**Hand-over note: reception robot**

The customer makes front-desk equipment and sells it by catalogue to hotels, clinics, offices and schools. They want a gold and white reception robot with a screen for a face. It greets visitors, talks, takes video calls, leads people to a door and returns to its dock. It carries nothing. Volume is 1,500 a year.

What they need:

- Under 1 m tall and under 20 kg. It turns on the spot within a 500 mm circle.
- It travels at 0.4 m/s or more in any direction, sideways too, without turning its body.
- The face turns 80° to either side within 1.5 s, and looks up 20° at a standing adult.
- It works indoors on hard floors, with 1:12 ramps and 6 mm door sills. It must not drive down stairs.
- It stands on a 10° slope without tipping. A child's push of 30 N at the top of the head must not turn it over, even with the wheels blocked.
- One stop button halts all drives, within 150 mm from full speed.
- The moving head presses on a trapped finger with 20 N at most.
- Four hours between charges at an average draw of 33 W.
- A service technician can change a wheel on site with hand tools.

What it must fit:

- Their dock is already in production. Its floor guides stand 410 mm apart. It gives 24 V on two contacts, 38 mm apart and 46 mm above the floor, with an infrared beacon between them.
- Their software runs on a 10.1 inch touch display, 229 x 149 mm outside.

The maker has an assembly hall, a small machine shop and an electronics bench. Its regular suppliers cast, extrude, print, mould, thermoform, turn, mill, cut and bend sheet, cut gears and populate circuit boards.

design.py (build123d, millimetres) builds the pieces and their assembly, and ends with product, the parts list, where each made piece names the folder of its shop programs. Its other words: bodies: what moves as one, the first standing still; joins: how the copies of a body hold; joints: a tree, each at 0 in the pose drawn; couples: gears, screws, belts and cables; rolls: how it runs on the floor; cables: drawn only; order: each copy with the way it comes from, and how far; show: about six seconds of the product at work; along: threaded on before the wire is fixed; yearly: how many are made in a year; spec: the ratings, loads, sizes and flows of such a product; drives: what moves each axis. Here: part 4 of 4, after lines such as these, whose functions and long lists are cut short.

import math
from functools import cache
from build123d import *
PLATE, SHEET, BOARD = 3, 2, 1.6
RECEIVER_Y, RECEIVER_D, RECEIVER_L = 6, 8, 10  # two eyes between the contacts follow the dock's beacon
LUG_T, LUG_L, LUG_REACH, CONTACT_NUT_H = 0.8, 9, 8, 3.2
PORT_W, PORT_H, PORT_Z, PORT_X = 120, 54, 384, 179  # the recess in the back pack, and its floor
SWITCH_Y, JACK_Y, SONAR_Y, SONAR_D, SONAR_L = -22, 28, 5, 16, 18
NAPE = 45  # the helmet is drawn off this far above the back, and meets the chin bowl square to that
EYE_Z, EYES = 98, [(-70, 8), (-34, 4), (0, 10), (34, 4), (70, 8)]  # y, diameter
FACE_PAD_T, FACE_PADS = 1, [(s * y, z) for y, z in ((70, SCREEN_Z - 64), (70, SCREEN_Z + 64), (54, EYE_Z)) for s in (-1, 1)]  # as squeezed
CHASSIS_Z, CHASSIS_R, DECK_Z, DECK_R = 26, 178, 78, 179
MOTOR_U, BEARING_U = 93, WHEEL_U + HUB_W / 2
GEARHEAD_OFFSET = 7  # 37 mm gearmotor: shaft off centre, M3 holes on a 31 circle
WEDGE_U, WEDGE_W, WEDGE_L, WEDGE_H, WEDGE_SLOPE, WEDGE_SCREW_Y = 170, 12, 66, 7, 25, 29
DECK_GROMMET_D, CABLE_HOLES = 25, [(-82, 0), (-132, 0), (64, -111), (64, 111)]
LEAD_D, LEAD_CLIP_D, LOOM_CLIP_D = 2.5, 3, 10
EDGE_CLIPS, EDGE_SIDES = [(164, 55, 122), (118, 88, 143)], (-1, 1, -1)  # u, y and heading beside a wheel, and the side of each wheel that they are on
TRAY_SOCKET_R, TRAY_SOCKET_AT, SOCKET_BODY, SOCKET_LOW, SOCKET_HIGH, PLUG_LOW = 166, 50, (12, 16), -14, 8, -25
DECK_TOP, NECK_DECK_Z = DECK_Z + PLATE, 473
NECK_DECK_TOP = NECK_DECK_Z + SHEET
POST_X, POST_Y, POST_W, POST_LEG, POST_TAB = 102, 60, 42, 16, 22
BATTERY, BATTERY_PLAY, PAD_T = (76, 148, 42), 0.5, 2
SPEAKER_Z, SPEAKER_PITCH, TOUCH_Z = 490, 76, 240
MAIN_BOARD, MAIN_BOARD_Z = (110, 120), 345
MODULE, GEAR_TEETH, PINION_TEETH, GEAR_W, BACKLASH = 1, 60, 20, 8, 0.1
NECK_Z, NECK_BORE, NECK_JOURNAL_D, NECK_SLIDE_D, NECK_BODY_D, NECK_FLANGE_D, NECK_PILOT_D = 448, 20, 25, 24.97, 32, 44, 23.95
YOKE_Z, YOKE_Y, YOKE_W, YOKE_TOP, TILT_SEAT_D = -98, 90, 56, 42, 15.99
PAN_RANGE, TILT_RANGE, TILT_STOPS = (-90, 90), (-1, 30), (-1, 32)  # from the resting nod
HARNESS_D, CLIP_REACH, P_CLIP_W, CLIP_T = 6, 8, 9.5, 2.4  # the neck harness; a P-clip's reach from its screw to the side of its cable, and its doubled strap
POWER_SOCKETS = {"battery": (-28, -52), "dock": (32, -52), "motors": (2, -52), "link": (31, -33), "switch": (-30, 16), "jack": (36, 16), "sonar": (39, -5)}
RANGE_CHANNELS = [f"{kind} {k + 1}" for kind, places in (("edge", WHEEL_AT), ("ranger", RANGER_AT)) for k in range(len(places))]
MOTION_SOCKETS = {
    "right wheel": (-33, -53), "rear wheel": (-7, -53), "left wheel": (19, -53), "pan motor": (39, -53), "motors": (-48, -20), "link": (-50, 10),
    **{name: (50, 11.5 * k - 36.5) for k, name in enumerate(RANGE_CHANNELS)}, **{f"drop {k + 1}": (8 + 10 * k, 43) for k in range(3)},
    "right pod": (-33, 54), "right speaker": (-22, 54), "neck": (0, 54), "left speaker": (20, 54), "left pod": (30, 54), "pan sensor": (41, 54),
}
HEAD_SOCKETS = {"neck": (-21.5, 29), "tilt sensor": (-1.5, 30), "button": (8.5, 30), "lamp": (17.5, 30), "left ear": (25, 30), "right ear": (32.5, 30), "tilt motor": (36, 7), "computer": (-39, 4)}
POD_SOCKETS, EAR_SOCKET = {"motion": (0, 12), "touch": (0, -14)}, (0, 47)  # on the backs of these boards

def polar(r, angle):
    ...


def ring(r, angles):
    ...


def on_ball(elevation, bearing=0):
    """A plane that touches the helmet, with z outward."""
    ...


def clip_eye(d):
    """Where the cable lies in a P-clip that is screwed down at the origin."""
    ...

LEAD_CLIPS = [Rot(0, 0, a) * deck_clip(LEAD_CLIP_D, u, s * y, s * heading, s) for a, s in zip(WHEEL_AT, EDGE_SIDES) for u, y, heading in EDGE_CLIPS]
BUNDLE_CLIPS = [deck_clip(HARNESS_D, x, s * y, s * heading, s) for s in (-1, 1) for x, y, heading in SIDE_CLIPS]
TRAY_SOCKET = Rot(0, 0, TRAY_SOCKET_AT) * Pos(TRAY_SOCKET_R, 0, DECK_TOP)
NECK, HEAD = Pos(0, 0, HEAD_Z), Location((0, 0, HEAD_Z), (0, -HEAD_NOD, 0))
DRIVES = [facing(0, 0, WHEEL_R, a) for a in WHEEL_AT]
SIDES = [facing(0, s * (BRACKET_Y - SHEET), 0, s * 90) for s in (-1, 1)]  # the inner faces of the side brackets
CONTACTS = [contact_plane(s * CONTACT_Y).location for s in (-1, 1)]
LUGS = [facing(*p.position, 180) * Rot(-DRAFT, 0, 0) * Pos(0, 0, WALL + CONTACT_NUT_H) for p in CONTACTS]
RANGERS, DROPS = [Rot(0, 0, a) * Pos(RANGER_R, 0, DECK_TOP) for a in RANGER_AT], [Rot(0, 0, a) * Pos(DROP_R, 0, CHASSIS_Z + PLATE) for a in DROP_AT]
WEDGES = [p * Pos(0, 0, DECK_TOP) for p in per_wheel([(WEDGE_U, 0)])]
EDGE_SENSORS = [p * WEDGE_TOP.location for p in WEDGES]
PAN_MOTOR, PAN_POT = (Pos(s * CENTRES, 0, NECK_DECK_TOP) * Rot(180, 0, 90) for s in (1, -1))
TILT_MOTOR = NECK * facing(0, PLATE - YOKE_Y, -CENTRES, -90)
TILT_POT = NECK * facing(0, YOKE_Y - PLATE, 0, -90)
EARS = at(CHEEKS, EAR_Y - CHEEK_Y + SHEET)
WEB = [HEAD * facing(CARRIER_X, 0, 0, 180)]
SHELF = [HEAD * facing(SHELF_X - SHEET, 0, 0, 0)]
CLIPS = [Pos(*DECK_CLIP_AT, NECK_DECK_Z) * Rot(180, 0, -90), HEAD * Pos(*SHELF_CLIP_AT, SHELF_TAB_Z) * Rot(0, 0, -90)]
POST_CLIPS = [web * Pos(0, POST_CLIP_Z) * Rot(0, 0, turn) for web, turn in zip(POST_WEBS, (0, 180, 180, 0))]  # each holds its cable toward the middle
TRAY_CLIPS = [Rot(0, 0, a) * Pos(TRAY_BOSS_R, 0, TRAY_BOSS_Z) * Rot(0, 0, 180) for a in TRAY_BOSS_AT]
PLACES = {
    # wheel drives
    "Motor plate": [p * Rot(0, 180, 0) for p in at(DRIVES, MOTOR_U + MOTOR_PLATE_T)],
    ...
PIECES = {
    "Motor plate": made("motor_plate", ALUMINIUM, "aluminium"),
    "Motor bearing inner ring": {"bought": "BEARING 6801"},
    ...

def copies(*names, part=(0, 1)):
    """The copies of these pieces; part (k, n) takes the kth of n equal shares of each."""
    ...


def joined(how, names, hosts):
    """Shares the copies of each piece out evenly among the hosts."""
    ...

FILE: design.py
WHEELS = ["rear wheel", "right wheel", "left wheel"]
SPINNING = ["Wheel motor shaft", "Wheel shaft", "Shaft set screw, thread lock", "Omni wheel hub", "Omni wheel roller", "Motor bearing inner ring", "Wheel bearing inner ring", "Wheel washer", "Wheel nut"]
CLIP_PIECES = ["Clip nut", "Harness clip", "Clip screw"]
BODIES = {
    "base": copies("Deck"),
    **{wheel: copies(*SPINNING, part=(k, 3)) for k, wheel in enumerate(WHEELS)},
    "neck": copies("Neck shaft", "Neck bush", "Neck bearing inner ring", "Neck pin", "Yoke pin", "Pan gear", "Gear hub", "Hub screw, thread lock", "Hub set screw, thread lock", "Circlip", "Yoke", "Yoke screw, thread lock", "Tilt motor screw", "Tilt bearing outer ring", "Tilt potentiometer", "Potentiometer screw") + ["Head motor-2"],
    "head": copies("Tilt bearing inner ring", "Tilt potentiometer wiper", *list(PLACES)[list(PLACES).index("Head carrier") :]) + copies(*CLIP_PIECES, part=(1, 2)),
    "pan pinion": ["Head motor shaft-1", "Pinion-1", "Pinion set screw, thread lock-1"],
    "sensor pinion": copies("Pan potentiometer shaft", "Sensor pinion", "Sensor set screw, thread lock"),
    "tilt pinion": ["Head motor shaft-2", "Pinion-2", "Pinion set screw, thread lock-2"],
}
JOINS = [
    *joined("press", ["Tray nut"], copies("Chassis")),
    *joined("press", ["Post foot nut", "Post head nut", "Post web nut", "Post clip nut"], copies("Post")),
    *joined("press", ["Main standoff"], copies("Board plate")),
    *joined("press", ["Bracket nut", "Pod standoff", "Speaker nut"], copies("Left side bracket", "Right side bracket")),
    *joined("press", ["Spacer nut"], copies("Neck deck")),
    *joined("press", ["Stub nut", "Shell standoff", "Ear standoff"], copies("Head carrier")),
    *joined("press", ["Shelf nut", "Shelf standoff"], copies("Board shelf")),
    *joined("press", ["Clip nut"], copies("Neck deck", "Board shelf")),
    *joined("press", ["Wheel bearing outer ring"], copies("Bearing plate")),
    *joined("press", ["Motor bearing outer ring"], copies("Motor plate")),
    *joined("press", ["Stop pin"], copies("Neck housing")),
    ["Neck bearing outer ring-1", "Neck housing-1", "press"],
    ["Neck bearing inner ring-2", "Neck shaft-1", "press"],
    *joined("press", ["Neck pin", "Yoke pin", "Neck bush"], copies("Neck shaft")),
    *joined("press", ["Tilt bearing outer ring"], copies("Yoke")),
    *joined("press", ["Stop buffer"], copies("Stop bar")),
    *joined("press", ["Microphone"], copies("Helmet")),
    *joined("press", ["Dock receiver"], copies("Base tray")),
    *joined("glue", ["Sensor window"], copies("Skirt")),
    *joined("glue", ["Battery pad"], copies("Battery")),
    *joined("glue", ["Touch sensor"], copies("Left side panel", "Right side panel")),
    *[[pad, "Display-1" if z < EYE_Z else "Camera bar-1", "glue"] for pad, (_, z) in zip(copies("Face pad"), FACE_PADS)],
    *joined("snap", ["Deck grommet"], copies("Deck")),
    *joined("snap", ["Tray plug"], copies("Tray socket")),
    *joined("snap", ["Grommet"], copies("Head carrier")),
    *joined("snap", ["Main switch"], copies("Back pack")),
    *joined("snap", ["Ear light ring"], copies("Ear surround")),  # it springs past the hooks, and is then shut in by the light board
    *joined("snap", ["Ear surround"], copies("Ear light board")),  # it bears about 150 N at its rim, and comes off by turning
]


# ================================================================ order of assembly
def vector(v):
    return [round(c, 4) + 0 for c in v]


def way_of(place):
    return Plane(place).z_dir


def put(name, part=(0, 1), way=1, travel=20, also=()):
    """Steps that bring a piece's copies in along their own z (or against it), with the other parts of their unit."""
    steps = {}
    for copy in copies(name, part=part):
        k = int(copy.rsplit("-", 1)[1]) - 1
        direction = vector(way_of(PLACES[name][k]) * way)
        step = steps.setdefault(tuple(direction), {"put": [], "from": direction, "travel": travel})
        step["put"] += [copy, *copies(*also, part=(k, len(PLACES[name])))]
    return list(steps.values())


def bring(name, direction, travel):
    return {"put": [name], "from": vector(direction), "travel": travel}


def bench(name, steps, direction, travel):
    """Built aside, then brought in as one."""
    return [{"group": name, "steps": steps}, bring("@" + name, direction, travel)]


def drive_steps(k):
    one, out = (k, 3), way_of(DRIVES[k])
    return [
        *put("Motor plate", one), *put("Motor bearing outer ring", one, also=["Motor bearing inner ring"]), *put("Wheel shaft", one),
        *put("Wheel motor", one, -1, 30, ["Wheel motor shaft"]), *put("Gearhead screw", one),
        *put("Shaft set screw, thread lock", one), *put("Omni wheel hub", one, 1, 70, ["Omni wheel roller"]),
        *bench(f"bearing plate {k + 1}", [*put("Bearing plate", one), *put("Wheel bearing outer ring", one, -1, also=["Wheel bearing inner ring"])], out, 30),
        *put("Wheel washer", one), *put("Wheel nut", one),
    ]


def post_steps(k):
    return [*put("Post", (k, 4)), *[step for nut in ("Post foot nut", "Post head nut", "Post web nut", "Post clip nut") for step in put(nut, (k, 4), travel=5)]]


def board_steps(k, board):
    return [*put("Board plate", (k, 2)), *put("Main standoff", (k, 2), -1), *put(board), *put("Main board screw", (k, 2))]


def side_steps(k, side):
    one = (k, 2)
    panel = [*put(f"{side} side panel"), *put("Pod dome", one), *put("Pod crescent", one), *put("Pod screw", one), *put("Touch sensor", one)]
    return [
        *put(f"{side} side bracket"), *put("Bracket nut", one, travel=5), *put("Speaker nut", one), *put("Pod standoff", one, -1),
        *put("Pod light board", one), *put("Pod board screw", one), *put("Loudspeaker", one), *put("Speaker screw", one),
        *bench(f"{side.lower()} panel", panel, way_of(SIDES[k]), 40), *put("Panel screw", one),
    ]


def clip_steps(k):
    return [*put("Harness clip", (k, 2)), *put("Clip screw", (k, 2))]


def ear_steps(k):
    return [*put("Ear surround", (k, 2)), *put("Ear light ring", (k, 2), -1), *put("Ear cap", (k, 2), -1)]


ABOVE, BELOW, BEHIND, AHEAD = (0, 0, 1), (0, 0, -1), (1, 0, 0), (-1, 0, 0)
CHASSIS_STEPS = [*put("Chassis"), *put("Tray nut"), *put("Drop sensor"), *put("Drop sensor screw"), *put("Castor", way=-1, also=["Castor ball"]), *put("Castor nut")]
TRAY_STEPS = [
    *put("Base tray"), *put("Charging contact"), *put("Contact nut"), *put("Contact lug"), *put("Lug nut"),
    {"put": copies("Dock receiver"), "path": [vector(way_of(CONTACTS[0]) * -10), [0, 0, 25]]},
    *put("Tray clip"), *put("Tray clip screw"), *put("Block lid"), *put("Lid screw", travel=35),
]
NECK_STEPS = [*put("Neck shaft"), *put("Neck bearing inner ring", (1, 2), -1, 80, ["Neck bearing outer ring"]), *put("Neck pin"), *put("Yoke pin")]
GEAR_STEPS = [*put("Gear hub"), *put("Pan gear"), *put("Hub screw, thread lock")]
# the harness is threaded, each plug lengthwise, and clipped under the deck here; its upper end stands out of the neck until the head is on
PAN_STEPS = [
    *put("Neck housing"), *put("Neck bearing outer ring", (0, 2), -1, also=["Neck bearing inner ring"]), *put("Stop pin"),
    *bench("neck deck", [*put("Neck deck"), *put("Spacer nut"), *put("Clip nut", (0, 2))], BELOW, 20), *put("Housing screw"),
    *bench("neck shaft", NECK_STEPS, ABOVE, 90),
    *put("Head motor", (0, 2), -1, 30, ["Head motor shaft"]), *put("Pan drive screw, thread lock"), *put("Pinion", (0, 2)), *put("Pinion set screw, thread lock", (0, 2)),
    *put("Pan potentiometer", way=-1, travel=30, also=["Pan potentiometer shaft"]), *put("Potentiometer nut"), *put("Sensor pinion"), *put("Sensor set screw, thread lock"),
    *bench("pan gear", GEAR_STEPS, BELOW, 35), *put("Circlip", way=-1), *put("Hub set screw, thread lock"), *put("Neck bush"), *clip_steps(0), *put("Hex spacer"),
]
BACK_STEPS = [*put("Back pack"), *put("Main switch"), *put("Charging jack"), *put("Jack nut"), *put("Rear sonar"), *put("Sonar nut"), bring("Back shell-1", AHEAD, 90), *put("Pack screw")]
COLLAR_STEPS = [*put("Collar"), *put("Slot shield", way=-1), *put("Shoulder cover", way=-1, travel=70), *put("Collar screw")]
YOKE_STEPS = [
    *put("Yoke"), *put("Tilt bearing outer ring", also=["Tilt bearing inner ring"]), *put("Head motor", (1, 2), -1, 30, ["Head motor shaft"]), *put("Tilt motor screw"),
    *put("Pinion", (1, 2)), *put("Pinion set screw, thread lock", (1, 2)), *put("Tilt potentiometer", also=["Tilt potentiometer wiper"]), *put("Potentiometer screw"),
]
FACE_STEPS = [*put("Face shell"), *put("Display", way=-1, travel=130), *put("Camera bar", way=-1, travel=20), *put("Face pad")]
SHELF_STEPS = [*put("Board shelf"), *put("Shelf nut", travel=5), *put("Shelf standoff", way=-1), *put("Clip nut", (1, 2), travel=5), *put("Computer"), *put("Head board"), *put("Head board screw")]
HEAD_STEPS = [
    *put("Head carrier"), *put("Stub nut"), *put("Shell standoff", way=-1), *put("Ear standoff", way=-1), *put("Grommet"),
    *bench("face", FACE_STEPS, way_of(WEB[0]), 130), *put("Face screw"),
    *put("Tilt gear", way=-1), *bench("stop", [*put("Stop bar"), *put("Stop buffer", way=-1, travel=35)], Vector(-1, 0, 1).normalized(), 20), *put("Stop screw, thread lock"),
    *bench("yoke", YOKE_STEPS, BELOW, 150), *put("Tilt stub", way=-1, travel=45), *put("Gear screw"), *put("Stub screw"),
    *bench("shelf", SHELF_STEPS, way_of(SHELF[0]), 50), *put("Shelf screw"),
]
HELMET_STEPS = [*put("Helmet"), *put("Power button", travel=30), *put("Button nut"), *put("Status lamp"), *put("Lamp nut"), *put("Microphone", way=-1)]
ORDER = [
    *put("Deck"), *put("Battery stop"), *put("Battery stop screw, thread lock"), *put("Deck grommet"), *[step for k in range(4) for step in bench(f"post {k + 1}", post_steps(k), ABOVE, 20)], *put("Post foot screw"),
    *put("Sensor wedge"), *put("Wedge screw"), *put("Edge sensor"), *put("Edge sensor screw"), *put("Tray socket"), *put("Socket screw"),
    # with the frame upside down; to change a wheel, the plugs of tray, drop sensors and motor are drawn as tray and chassis come off, and its drive lifts out
    *[step for k in range(3) for step in bench(f"drive {k + 1}", drive_steps(k), BELOW, 90)],
    *bench("chassis", CHASSIS_STEPS, BELOW, 50), *put("Chassis screw, thread lock", travel=60),
    *put("Battery"), *put("Battery pad"), *put("Battery strap", travel=50), *put("Strap screw"), *put("Ranger"), *put("Ranger screw"),
    # every lead of the base is laid and clipped while the deck is open
    *put("Lead clip"), *put("Bundle clip"), *put("Deck clip screw"), *put("Loom clip"), *put("Cable clip"), *put("Post clip screw"),
    *bench("skirt", [*put("Skirt"), bring("Sensor window-1", AHEAD, 210)], ABOVE, 430), *put("Skirt screw"),
    # the tray's plug goes in first, on the loop of its leads
    {"put": copies("Tray plug"), "path": [[0, 0, -20], vector((*polar(60, TRAY_SOCKET_AT), 0))]}, *bench("tray", TRAY_STEPS, BELOW, 70), *put("Tray screw"),
    *bench("motion unit", board_steps(0, "Motion board"), AHEAD, 20), *bench("power unit", board_steps(1, "Power board"), BEHIND, 20), *put("Board plate screw"),
    *bench("pan unit", PAN_STEPS, ABOVE, 30), *put("Post head screw"),
    *[step for k, side in enumerate(("Left", "Right")) for step in bench(f"{side.lower()} side", side_steps(k, side), way_of(SIDES[k]), 120)], *put("Bracket screw"),
    bring("Chest shell-1", AHEAD, 200), *put("Chest screw"), *bench("back", BACK_STEPS, BEHIND, 200), *put("Back screw", travel=40),
    *bench("collar", COLLAR_STEPS, ABOVE, 130), *put("Shield screw"),
    bring("Chin bowl-1", ABOVE, 70), *bench("head", HEAD_STEPS, ABOVE, 130), *put("Yoke screw, thread lock"), *clip_steps(1), *put("Bowl screw"),
    *bench("helmet", HELMET_STEPS, way_of(HEAD * on_ball(NAPE).location), 170), *put("Helmet screw"),
    *put("Ear light board"), *put("Ear board screw"), *[step for k in range(2) for step in bench(f"ear {k + 1}", ear_steps(k), way_of(EARS[k]), 20)],
]


# ================================================================ cables
def stops(body, frame, *points):
    """Points of a cable's way in a frame; one with six numbers has its direction too."""
    return [(body, (frame * Pos(*p[:3])).position, Plane(frame).from_local_coords(p[3:]) - frame.position if p[3:] else None) for p in points]


def base(*points):
    return stops("base", Location(), *points)


def head(*points):
    return stops("head", HEAD, *points)


def socket(board, spot, k=0, side=1):
    """A cable's end in a socket on the face (1) or the back (-1) of a board."""
    return stops("head" if board in ("Head board", "Ear light board", "Computer") else "base", PLACES[board][k], (*spot, BOARD * (side > 0) + side, 0, 0, -side))


def backward(end):
    return [(body, point, -direction) for body, point, direction in end]


def cable(d, *legs):
    way = [stop for leg in legs for stop in leg]
    through = []
    for k, (body, point, direction) in enumerate(way):
        direction = direction or (way[k + 1][1] - point).normalized() + (point - way[k - 1][1]).normalized()
        through.append([body, [round(c, 1) for c in point], vector(direction.normalized())])
    return {"d": d, "finish": "black rubber", "through": through}


def to_board(board, sockets, name, d, side, *legs):
    """A cable that comes from below (-1) or above (1) in a bow in front of its board."""
    x, y = sockets[name]
    body, rise = socket(board, (x, y))[0][0], 14 + 3 * d + abs(y * side - 45) / 8
    return cable(d, *legs, stops(body, PLACES[board][0], (x, y + side * (6 + 4 * d), rise, 0, -side, 0)), socket(board, (x, y)))


def to_motion(name, d, side, *legs):
    return to_board("Motion board", MOTION_SOCKETS, name, d, side, *legs)


def to_power(name, d, side, *legs):
    return to_board("Power board", POWER_SOCKETS, name, d, side, *legs)


def to_head(name, d, *legs):
    return to_board("Head board", HEAD_SOCKETS, name, d, 1, *legs)


def to_computer(spot, d, *legs):
    return cable(d, *legs, stops("head", PLACES["Computer"][0], (spot[0], spot[1] + 20, 28, 0, -1, 0), (*spot, BOARD + 7, 0, 0, -1)))


def in_eye(clip, d, spot=(0, 0), way=1):
    """Through a clip in the base, along its y or against it; spot is the cable's place in the bundle."""
    x, _, z = clip_eye(d)
    return stops("base", clip, *[(x + spot[0], end * way * P_CLIP_W / 2, z + spot[1], 0, way, 0) for end in (-1, 1)])


def up_post(k, d, spot=(0, 0), round_edge=True):
    """Up through the clip on a post's web; from the middle of the base it first passes the post's inner edge."""
    way = (1, -1, -1, 1)[k]
    return stops("base", POST_CLIPS[k], *[(spot[0] - POST_W / 2 - 9, -way * 45, spot[1] + 2)] * round_edge) + in_eye(POST_CLIPS[k], d, spot, way)


def side_cables(k, side):
    s, board = 2 * k - 1, "Pod light board"
    crossing = [(-70, s * 28, 438), (-112, s * 26, 440)]
    return [
        to_motion(f"{side} pod", 3, 1, backward(socket(board, POD_SOCKETS["motion"], k, -1)), base((-28, s * 100, 426), *crossing)),
        to_motion(f"{side} speaker", 2.5, 1, base((0, s * 131, SPEAKER_Z, 0, -s, 0), (-8, s * 114, 470), (-30, s * 85, 450), (-70, s * 20, 448), (-112, s * 17, 446))),
        cable(2.5, base((0, s * 169.5, TOUCH_Z + 20, 0, 0, 1), (-5, s * 160, 290), (-12, s * 135, 330), (-20, s * 132, 380)), socket(board, POD_SOCKETS["touch"], k, -1)),
    ]


def through_deck(k, dx=0, dy=0):
    """Up through one of the deck's grommets."""
    return CABLE_HOLES[k][0] + dx, CABLE_HOLES[k][1] + dy, DECK_Z + PLATE / 2, 0, 0, 1


def in_clip(k):
    return stops(("base", "head")[k], CLIPS[k], (*clip_eye(HARNESS_D), 0, 1, 0))


def back_lead(name, d, s, fitting_name, length):
    """With a loop that lets the back shell stand off while its plug is drawn."""
    y, z = abs(PLACES[fitting_name][0].position.Y), MAIN_BOARD_Z + POWER_SOCKETS[name][1]
    loop = base((142, s * (y + 22), PORT_Z - 2, 0, s, 0), (135, s * 92, z - 26, 0, 0, -1), (135, s * 69, z - 57, 0, -s, 0), (139, s * 46, z - 32, 0, -s * 0.25, 1))
    return cable(d, stops("base", PLACES[fitting_name][0], (0, 0, -length, 0, 0, -1)), loop, socket("Power board", POWER_SOCKETS[name]))


def helmet_loop(x, down, up):
    """Slack behind the boards, so that the helmet lifts off before its plugs are drawn."""
    return head((x, down, 15, 0, 0, -1), (x, (down + up) / 2, -25, 0, up - down, 0), (x, up, 15, 0, 0, 1))


def wheel_cable(k, *way):
    start = stops("base", DRIVES[k], (0, GEARHEAD_OFFSET - 14, MOTOR_U - 74.5, 0, -1, 0))
    return to_motion(WHEELS[k], 4, -1, start, base(*way), up_post(1, LOOM_CLIP_D, polar(2.4, 120 * k)))


LOOM = dict(zip([*RANGE_CHANNELS, "drop 1", "drop 2", "drop 3"], ring(3.7, range(0, 360, 40)) + ring(LEAD_D / 2, (0, 180))))  # each lead's place in the clip


def sensor_cable(name, *legs):
    return to_motion(name, LEAD_D, -1, *legs, up_post(0, LOOM_CLIP_D, LOOM[name]), base((-128 - LOOM[name][1], LOOM[name][0] - 47, 275)))


def round_battery(s, angle):
    """Along the deck past the battery's left (-1) or right (1) end, at this angle in the bundle."""
    first, second = BUNDLE_CLIPS[s + 1 : s + 3]
    spot = polar(1.6, angle)
    between = base((-42 + spot[0], s * (84 - spot[0]), DECK_TOP + 5 + spot[1]))
    return in_eye(first, HARNESS_D, spot, -s) + between + in_eye(second, HARNESS_D, spot, -s) + base((-74 + spot[0], s * 14, 106 + spot[1]))


def ranger_cable(k, *legs):
    return sensor_cable(f"ranger {k + 1}", stops("base", RANGERS[k], (-7, 0, 6, -1, 0, 0)), *legs)


def edge_cable(k, *legs):
    """It leaves the sensor sideways, and two clips lead it round the end of the wheel."""
    s = EDGE_SIDES[k]
    start = stops("base", EDGE_SENSORS[k], (3, s * 9, 7, 0, s, 0)) + stops("base", WEDGES[k], (4.5, s * WEDGE_L / 2, 8))
    return sensor_cable(f"edge {k + 1}", start, *[in_eye(clip, LEAD_CLIP_D, way=-s) for clip in LEAD_CLIPS[2 * k : 2 * k + 2]], *legs)


def drop_cable(k, hole, *legs):
    return sensor_cable(f"drop {k + 1}", stops("base", DROPS[k], (0, 0, 15, 0, 0, 1)), base(through_deck(hole)), *legs)


def tray_lead(i, j, start, *way):
    """Behind the fences and through two clips to the plug. Its loop lets the tray stand 90 off, and is too short to reach a wheel."""
    x, z = i * LEAD_D / 2, j * LEAD_D / 2
    clips = [stop for clip in TRAY_CLIPS for stop in in_eye(clip, HARNESS_D, (x, z), -1)]
    loop = stops("base", TRAY_SOCKET, (10 - x, 0, z - 41), (-14, 18 - x, z - 40, -1, 0, 0), (x - 29, 5, z - 41, 0, -1, 0), (-15, x - 7, z - 40, 1, 0.3, 0), (-z, x, PLUG_LOW, 0, 0, 1))
    return cable(LEAD_D, start, base(*way, (183 - x, 39, 48 + z)), clips, loop)


def fitting(name, length, k=0):
    return stops("head", PLACES[name][k], (0, 0, -length, 0, 0, -1))


def ear_cable(k, side):
    s = 2 * k - 1
    return to_head(f"{side} ear", 2.5, backward(socket("Ear light board", EAR_SOCKET, k, -1)), head((0, s * 110, EAR_SOCKET[1], 0, -s, 0), (-12, s * 90, 62), (-38, s * 66, 86), (-8, s * 48, 100), (50, 55 + s * 20, 72)))


MICROPHONE_WAYS = [[(70, 45, 88), (85, -30, 84)], [(82, -66, 66)], [(10, 35, 112), (75, -35, 92)], [(10, -55, 112), (78, -48, 86)]]

# Supply rails
#   VBAT 14.8 V, 15 A fuse: the battery, on two contacts a pole. An LT3652HV charges it at 2 A to 16.7 V from 24 V at the dock's contacts or the jack;
#     the pack's thermistor stops that charger, and the motion board's controller is told of dock, jack and charge.
#   VSYS 12 to 24 V, 2.5 A, 4 A fuse: battery or charging source, behind the main switch and a MOSFET that the head's button turns on and the controller holds.
#   VM 14.8 V, 12.5 A at peak (three wheels, pan and tilt at once): VBAT behind two MOSFETs and a 16 A relay in series. The relay closes without current;
#     the MOSFETs then charge the rail at 1.9 A. It feeds every motor, and 1 A of it goes up the neck harness.
#   FEED 14.8 V, 36 mA, 250 mA fuse: up the link and the neck harness to the head's button, and back as RUN to the relay's coil.
#   5 V, 1.5 A: converter on the motion board, for its controller, encoders, rangers, drop and touch sensors and pod lights, and through the link for sonar and receivers.
#   5 V, 3 A lasting and 4 A at peak: converter on the head board, for computer, display, camera, amplifier, ear lights and lamp.
# Drivers and inputs
#   Wheel motors: DRV8874 U2 to U4 of the motion board, on 10 A contacts; their Hall encoders share the six-core cables. They are limited to 1.6 A
#     (37 N, 2.1 m/s2), and to 3.5 A (2.5 N m) only while the controller asks for it on a sill. It reads their currents and their fault line.
#   Pan motor: DRV8871 U6 of the motion board, 0.9 A; the pan potentiometer reaches an analog input.
#   Rangers and edge sensors: I2C, each on its own branch of the motion board's switch. The three front fans overlap across its whole path, and all
#     reach the floor; an edge is seen 250 or more before a wheel meets it. Astern there are the sonar and the rear edge sensor, and it backs at 0.15 m/s at most.
#   Drop sensors: logic inputs. Sonar and dock receivers plug into the power board, and reach logic inputs through the link.
#   An accelerometer on the motion board tells of a knock, a slope or a lifted wheel; a knock or a rise of current stops the drives.
#   Tilt motor: DRV8871 U3 of the head board, 0.9 A to raise the face and 0.3 A to lower it; the tilt potentiometer reaches that board's controller.
#     With the head's weight that is 1.2 N m downward: 17 N on a finger where the jaw comes nearest the collar.
#   Loudspeakers: PAM8403 of the head board, through the neck harness and the motion board. Microphones: the computer.
# Stopping
#   The head's latching button is the stop button. One pole feeds the relay's coil, whose low side the controller's ENABLE and the jack's interlock switch;
#   the head board reads the other pole. A press, an earth fault on its cores, a watchdog reset, the main switch or a flat battery opens relay and MOSFETs,
#   There is no friction brake or fan; without power the head sinks on to its buffers. Plated holes tie the ground to the frame.
CABLES = [
    to_power("battery", 6, -1, base((20, -52, DECK_TOP + BATTERY[2], 0, 0, 1), (48, -38, 153, 1, 0.4, 0), (99, -28, 160)), up_post(2, HARNESS_D, round_edge=False)),
    tray_lead(1, 1, stops("base", LUGS[0], (0, LUG_REACH, LUG_L, 0, 0, 1)), (191, -8, 54, 0, 1, 0), (190, 16, 53)),
    tray_lead(-1, 1, stops("base", LUGS[1], (0, LUG_REACH, LUG_L, 0, 0, 1))),
    tray_lead(1, -1, stops("base", PLACES["Dock receiver"][0], (0, 0, -RECEIVER_L, 0, 0, -1)), (192, 10, 44, -0.2, 1, 0)),
    tray_lead(-1, -1, stops("base", PLACES["Dock receiver"][1], (0, 0, -RECEIVER_L, 0, 0, -1)), (192, 20, 46)),
    to_power("dock", 6, -1, stops("base", TRAY_SOCKET, (0, 0, SOCKET_HIGH, 0, 0, 1)), base((110, 90, 140)), up_post(3, HARNESS_D, round_edge=False)),
    back_lead("switch", 5, -1, "Main switch", 17.1),
    back_lead("jack", 3, 1, "Charging jack", 13),
    back_lead("sonar", LEAD_D, 1, "Rear sonar", SONAR_L),
    to_motion("motors", 6, -1, backward(socket("Power board", POWER_SOCKETS["motors"])), base((140, 2, 266, 0, 0, -1), (100, 0, 232), (-95, 26, 232))),
    to_motion("link", 5.5, -1, backward(socket("Power board", POWER_SOCKETS["link"])), base((140, 31, 284, 0, 0, -1), (100, 24, 250), (-100, 32, 252))),
    edge_cable(0, base((85, -102, 86), (30, -112, 85)), round_battery(-1, 90)),
    edge_cable(1, base((-128, 10, 110))),
    edge_cable(2, base((-130, -28, 110))),
    wheel_cable(0, (-1, 0, 24, -1, 0, 0), (-62, 0, 38), through_deck(0, -5)),
    *[wheel_cable(k, (-30, s * 14, 24, -1, 0, 0), (-62, s * 8, 43), through_deck(0, 2, s * 4)) for k, s in ((1, 1), (2, -1))],
    ranger_cable(0, base((7, 124, 86, 0.3, -1, 0)), round_battery(1, 210)),
    ranger_cable(1, base((-124, 52, 108), (-114, 5, 138))),
    ranger_cable(2, base((-140, -8, 104))),
    ranger_cable(3, base((-124, -56, 108))),
    ranger_cable(4, base((7, -124, 86, 0.3, 1, 0)), round_battery(-1, 210)),
    drop_cable(0, 3, base((50, 114, 96, -1, 0.2, 0)), round_battery(1, 330)),
    drop_cable(1, 1),
    drop_cable(2, 2, base((50, -114, 96, -1, -0.2, 0)), round_battery(-1, 330)),
    *side_cables(0, "left"), *side_cables(1, "right"),
    to_motion("pan motor", 3, 1, stops("base", PAN_MOTOR, (12.2, 0, -49, 1, 0, 0)), base((28, -52, 508), (0, -66, 474), (-55, -32, 428), (-110, -32, 434))),
    to_motion("pan sensor", 2.5, 1, stops("base", PAN_POT, (0, 0, -19, 0, 0, -1)), base((-60, 0, 510), (-78, -8, 478), (-105, -28, 452))),
    # the neck harness is clipped at both ends; between the clips it twists in the shaft and bends about the tilt's axis
    cable(
        HARNESS_D, backward(socket("Motion board", MOTION_SOCKETS["neck"])), base((-140, 0, 430, 0, 0, 1)), in_clip(0),
        base((-68, 0, 438, 0, 0, -1), (-34, 0, 400, 1, 0, 0), (0, 0, NECK_Z - 10, 0, 0, 1)), stops("neck", NECK, (0, 0, YOKE_Z + 8, 0, 0, 1)),
        head((14, 4, -18), (14, 9, 22, 0, 0, 1)), in_clip(1), head((86, 11, 64, 1, 0, 0), (106, 20, 46.5, 0, 0.45, -0.9), (86, 29, 29, -1, 0, 0)), socket("Head board", HEAD_SOCKETS["neck"]),
    ),
    to_head("tilt motor", 3, stops("neck", TILT_MOTOR, (0, 0, -54, 0, 0, -1)), head((14, -12, 8), (30, 50, 52), (72, 88, 56))),
    to_head("tilt sensor", 2.5, stops("neck", TILT_POT, (0, 11.5, 6, 0, 1, 0)), head((16, 68, 36), (40, 52, 60), (70, 47, 62))),
    ear_cable(0, "left"), ear_cable(1, "right"),
    to_head("button", 2.5, fitting("Power button", 22), head((98, 0, 55)), helmet_loop(118, 4, 40), head((108, 53, 60, -1, 0.4, 0))),
    to_head("lamp", 2.5, fitting("Status lamp", 18), head((80, 4, 88), (108, 10, 62)), helmet_loop(124, 8, 46), head((110, 61, 58, -1, 0.4, 0))),
    cable(3.5, backward(socket("Head board", HEAD_SOCKETS["computer"])), head((93.5, -0.2, -1.6, 0, -1, -0.46)), stops("head", PLACES["Computer"][0], (37, -8, BOARD + 7, 0, 0, -1))),
    to_computer((-37, 8), 4, stops("head", PLACES["Display"][0], (48, 25, 0, 0, 0, -1)), head((-60, -55, 62), (55, -75, 62))),
    to_computer((-37, -8), 3.5, stops("head", PLACES["Camera bar"][0], (-17, -3, 0, 0, 0, -1)), head((-60, 0, 88), (55, -62, 74))),
    *[to_computer((37, 15 - 4 * k), 2.5, fitting("Microphone", 7, k), head(*way), helmet_loop(118 + 3 * k, -55, -24), head((110 + k, -17, 48 - 2 * k, -1, 0.4, 0))) for k, way in enumerate(MICROPHONE_WAYS)],
]


def hinge(name, parent, moves, place, travel=None):
    return {"name": name, "type": "hinge", "on": parent, "moves": moves, "at": vector(place.position), "axis": vector(way_of(place))} | ({"range": list(travel)} if travel else {})


RATIO = GEAR_TEETH / PINION_TEETH
product = {
    "name": "Reception robot",
    "yearly": 1500,
    "pieces": PIECES,
    "bodies": BODIES,
    "joins": JOINS,
    "joints": [
        *[hinge(wheel, "base", wheel, place) for wheel, place in zip(WHEELS, PLACES["Omni wheel hub"])],
        hinge("pan", "base", "neck", Pos(0, 0, NECK_DECK_TOP), PAN_RANGE),
        hinge("tilt", "neck", "head", NECK * Rot(-90, 0, 0), TILT_RANGE),
        hinge("pan pinion", "base", "pan pinion", PAN_MOTOR),
        hinge("sensor pinion", "base", "sensor pinion", PAN_POT),
        hinge("tilt pinion", "neck", "tilt pinion", TILT_MOTOR),
    ],
    "couples": [
        {"follows": "pan pinion", "drive": "pan", "ratio": RATIO, "between": ["Pinion-1", "Pan gear-1"]},
        {"follows": "sensor pinion", "drive": "pan", "ratio": RATIO, "between": ["Sensor pinion-1", "Pan gear-1"]},
        {"follows": "tilt pinion", "drive": "tilt", "ratio": RATIO, "between": ["Pinion-2", "Tilt gear-1"]},
    ],
    "drives": [
        *[{"joint": wheel, "by": [f"Wheel motor-{k + 1}", f"Wheel motor shaft-{k + 1}"], "rated": 0.9, "peak": 2.5, "speed": 570} for k, wheel in enumerate(WHEELS)],
        {"joint": "pan", "by": ["Head motor-1", "Head motor shaft-1"], "rated": 1.0, "peak": 2.4, "speed": 90},
        {"joint": "tilt", "by": ["Head motor-2", "Head motor shaft-2"], "rated": 1.0, "peak": 2.4, "speed": 60},
    ],
    "rolls": {"along": [-1, 0, 0], "wheels": [[wheel, *copies("Omni wheel roller", part=(k, 3))] for k, wheel in enumerate(WHEELS)]},
    "cables": CABLES,
    "order": ORDER,
    "show": [
        {"move": {"roll": 400}, "seconds": 1.5},
        {"move": {"pan": 70, "tilt": 12}, "seconds": 1},
        {"move": {"pan": -70, "tilt": 28}, "seconds": 1.8},
        {"light": True, "seconds": 0.5},
        {"move": {"pan": 0, "tilt": 0}, "seconds": 1.2},
    ],
    "spec": {"size": [417, 400, 848], "grams": 17500, "volts": 14.8, "watts": 33, "run_hours": 4},  # the mass is an estimate
}
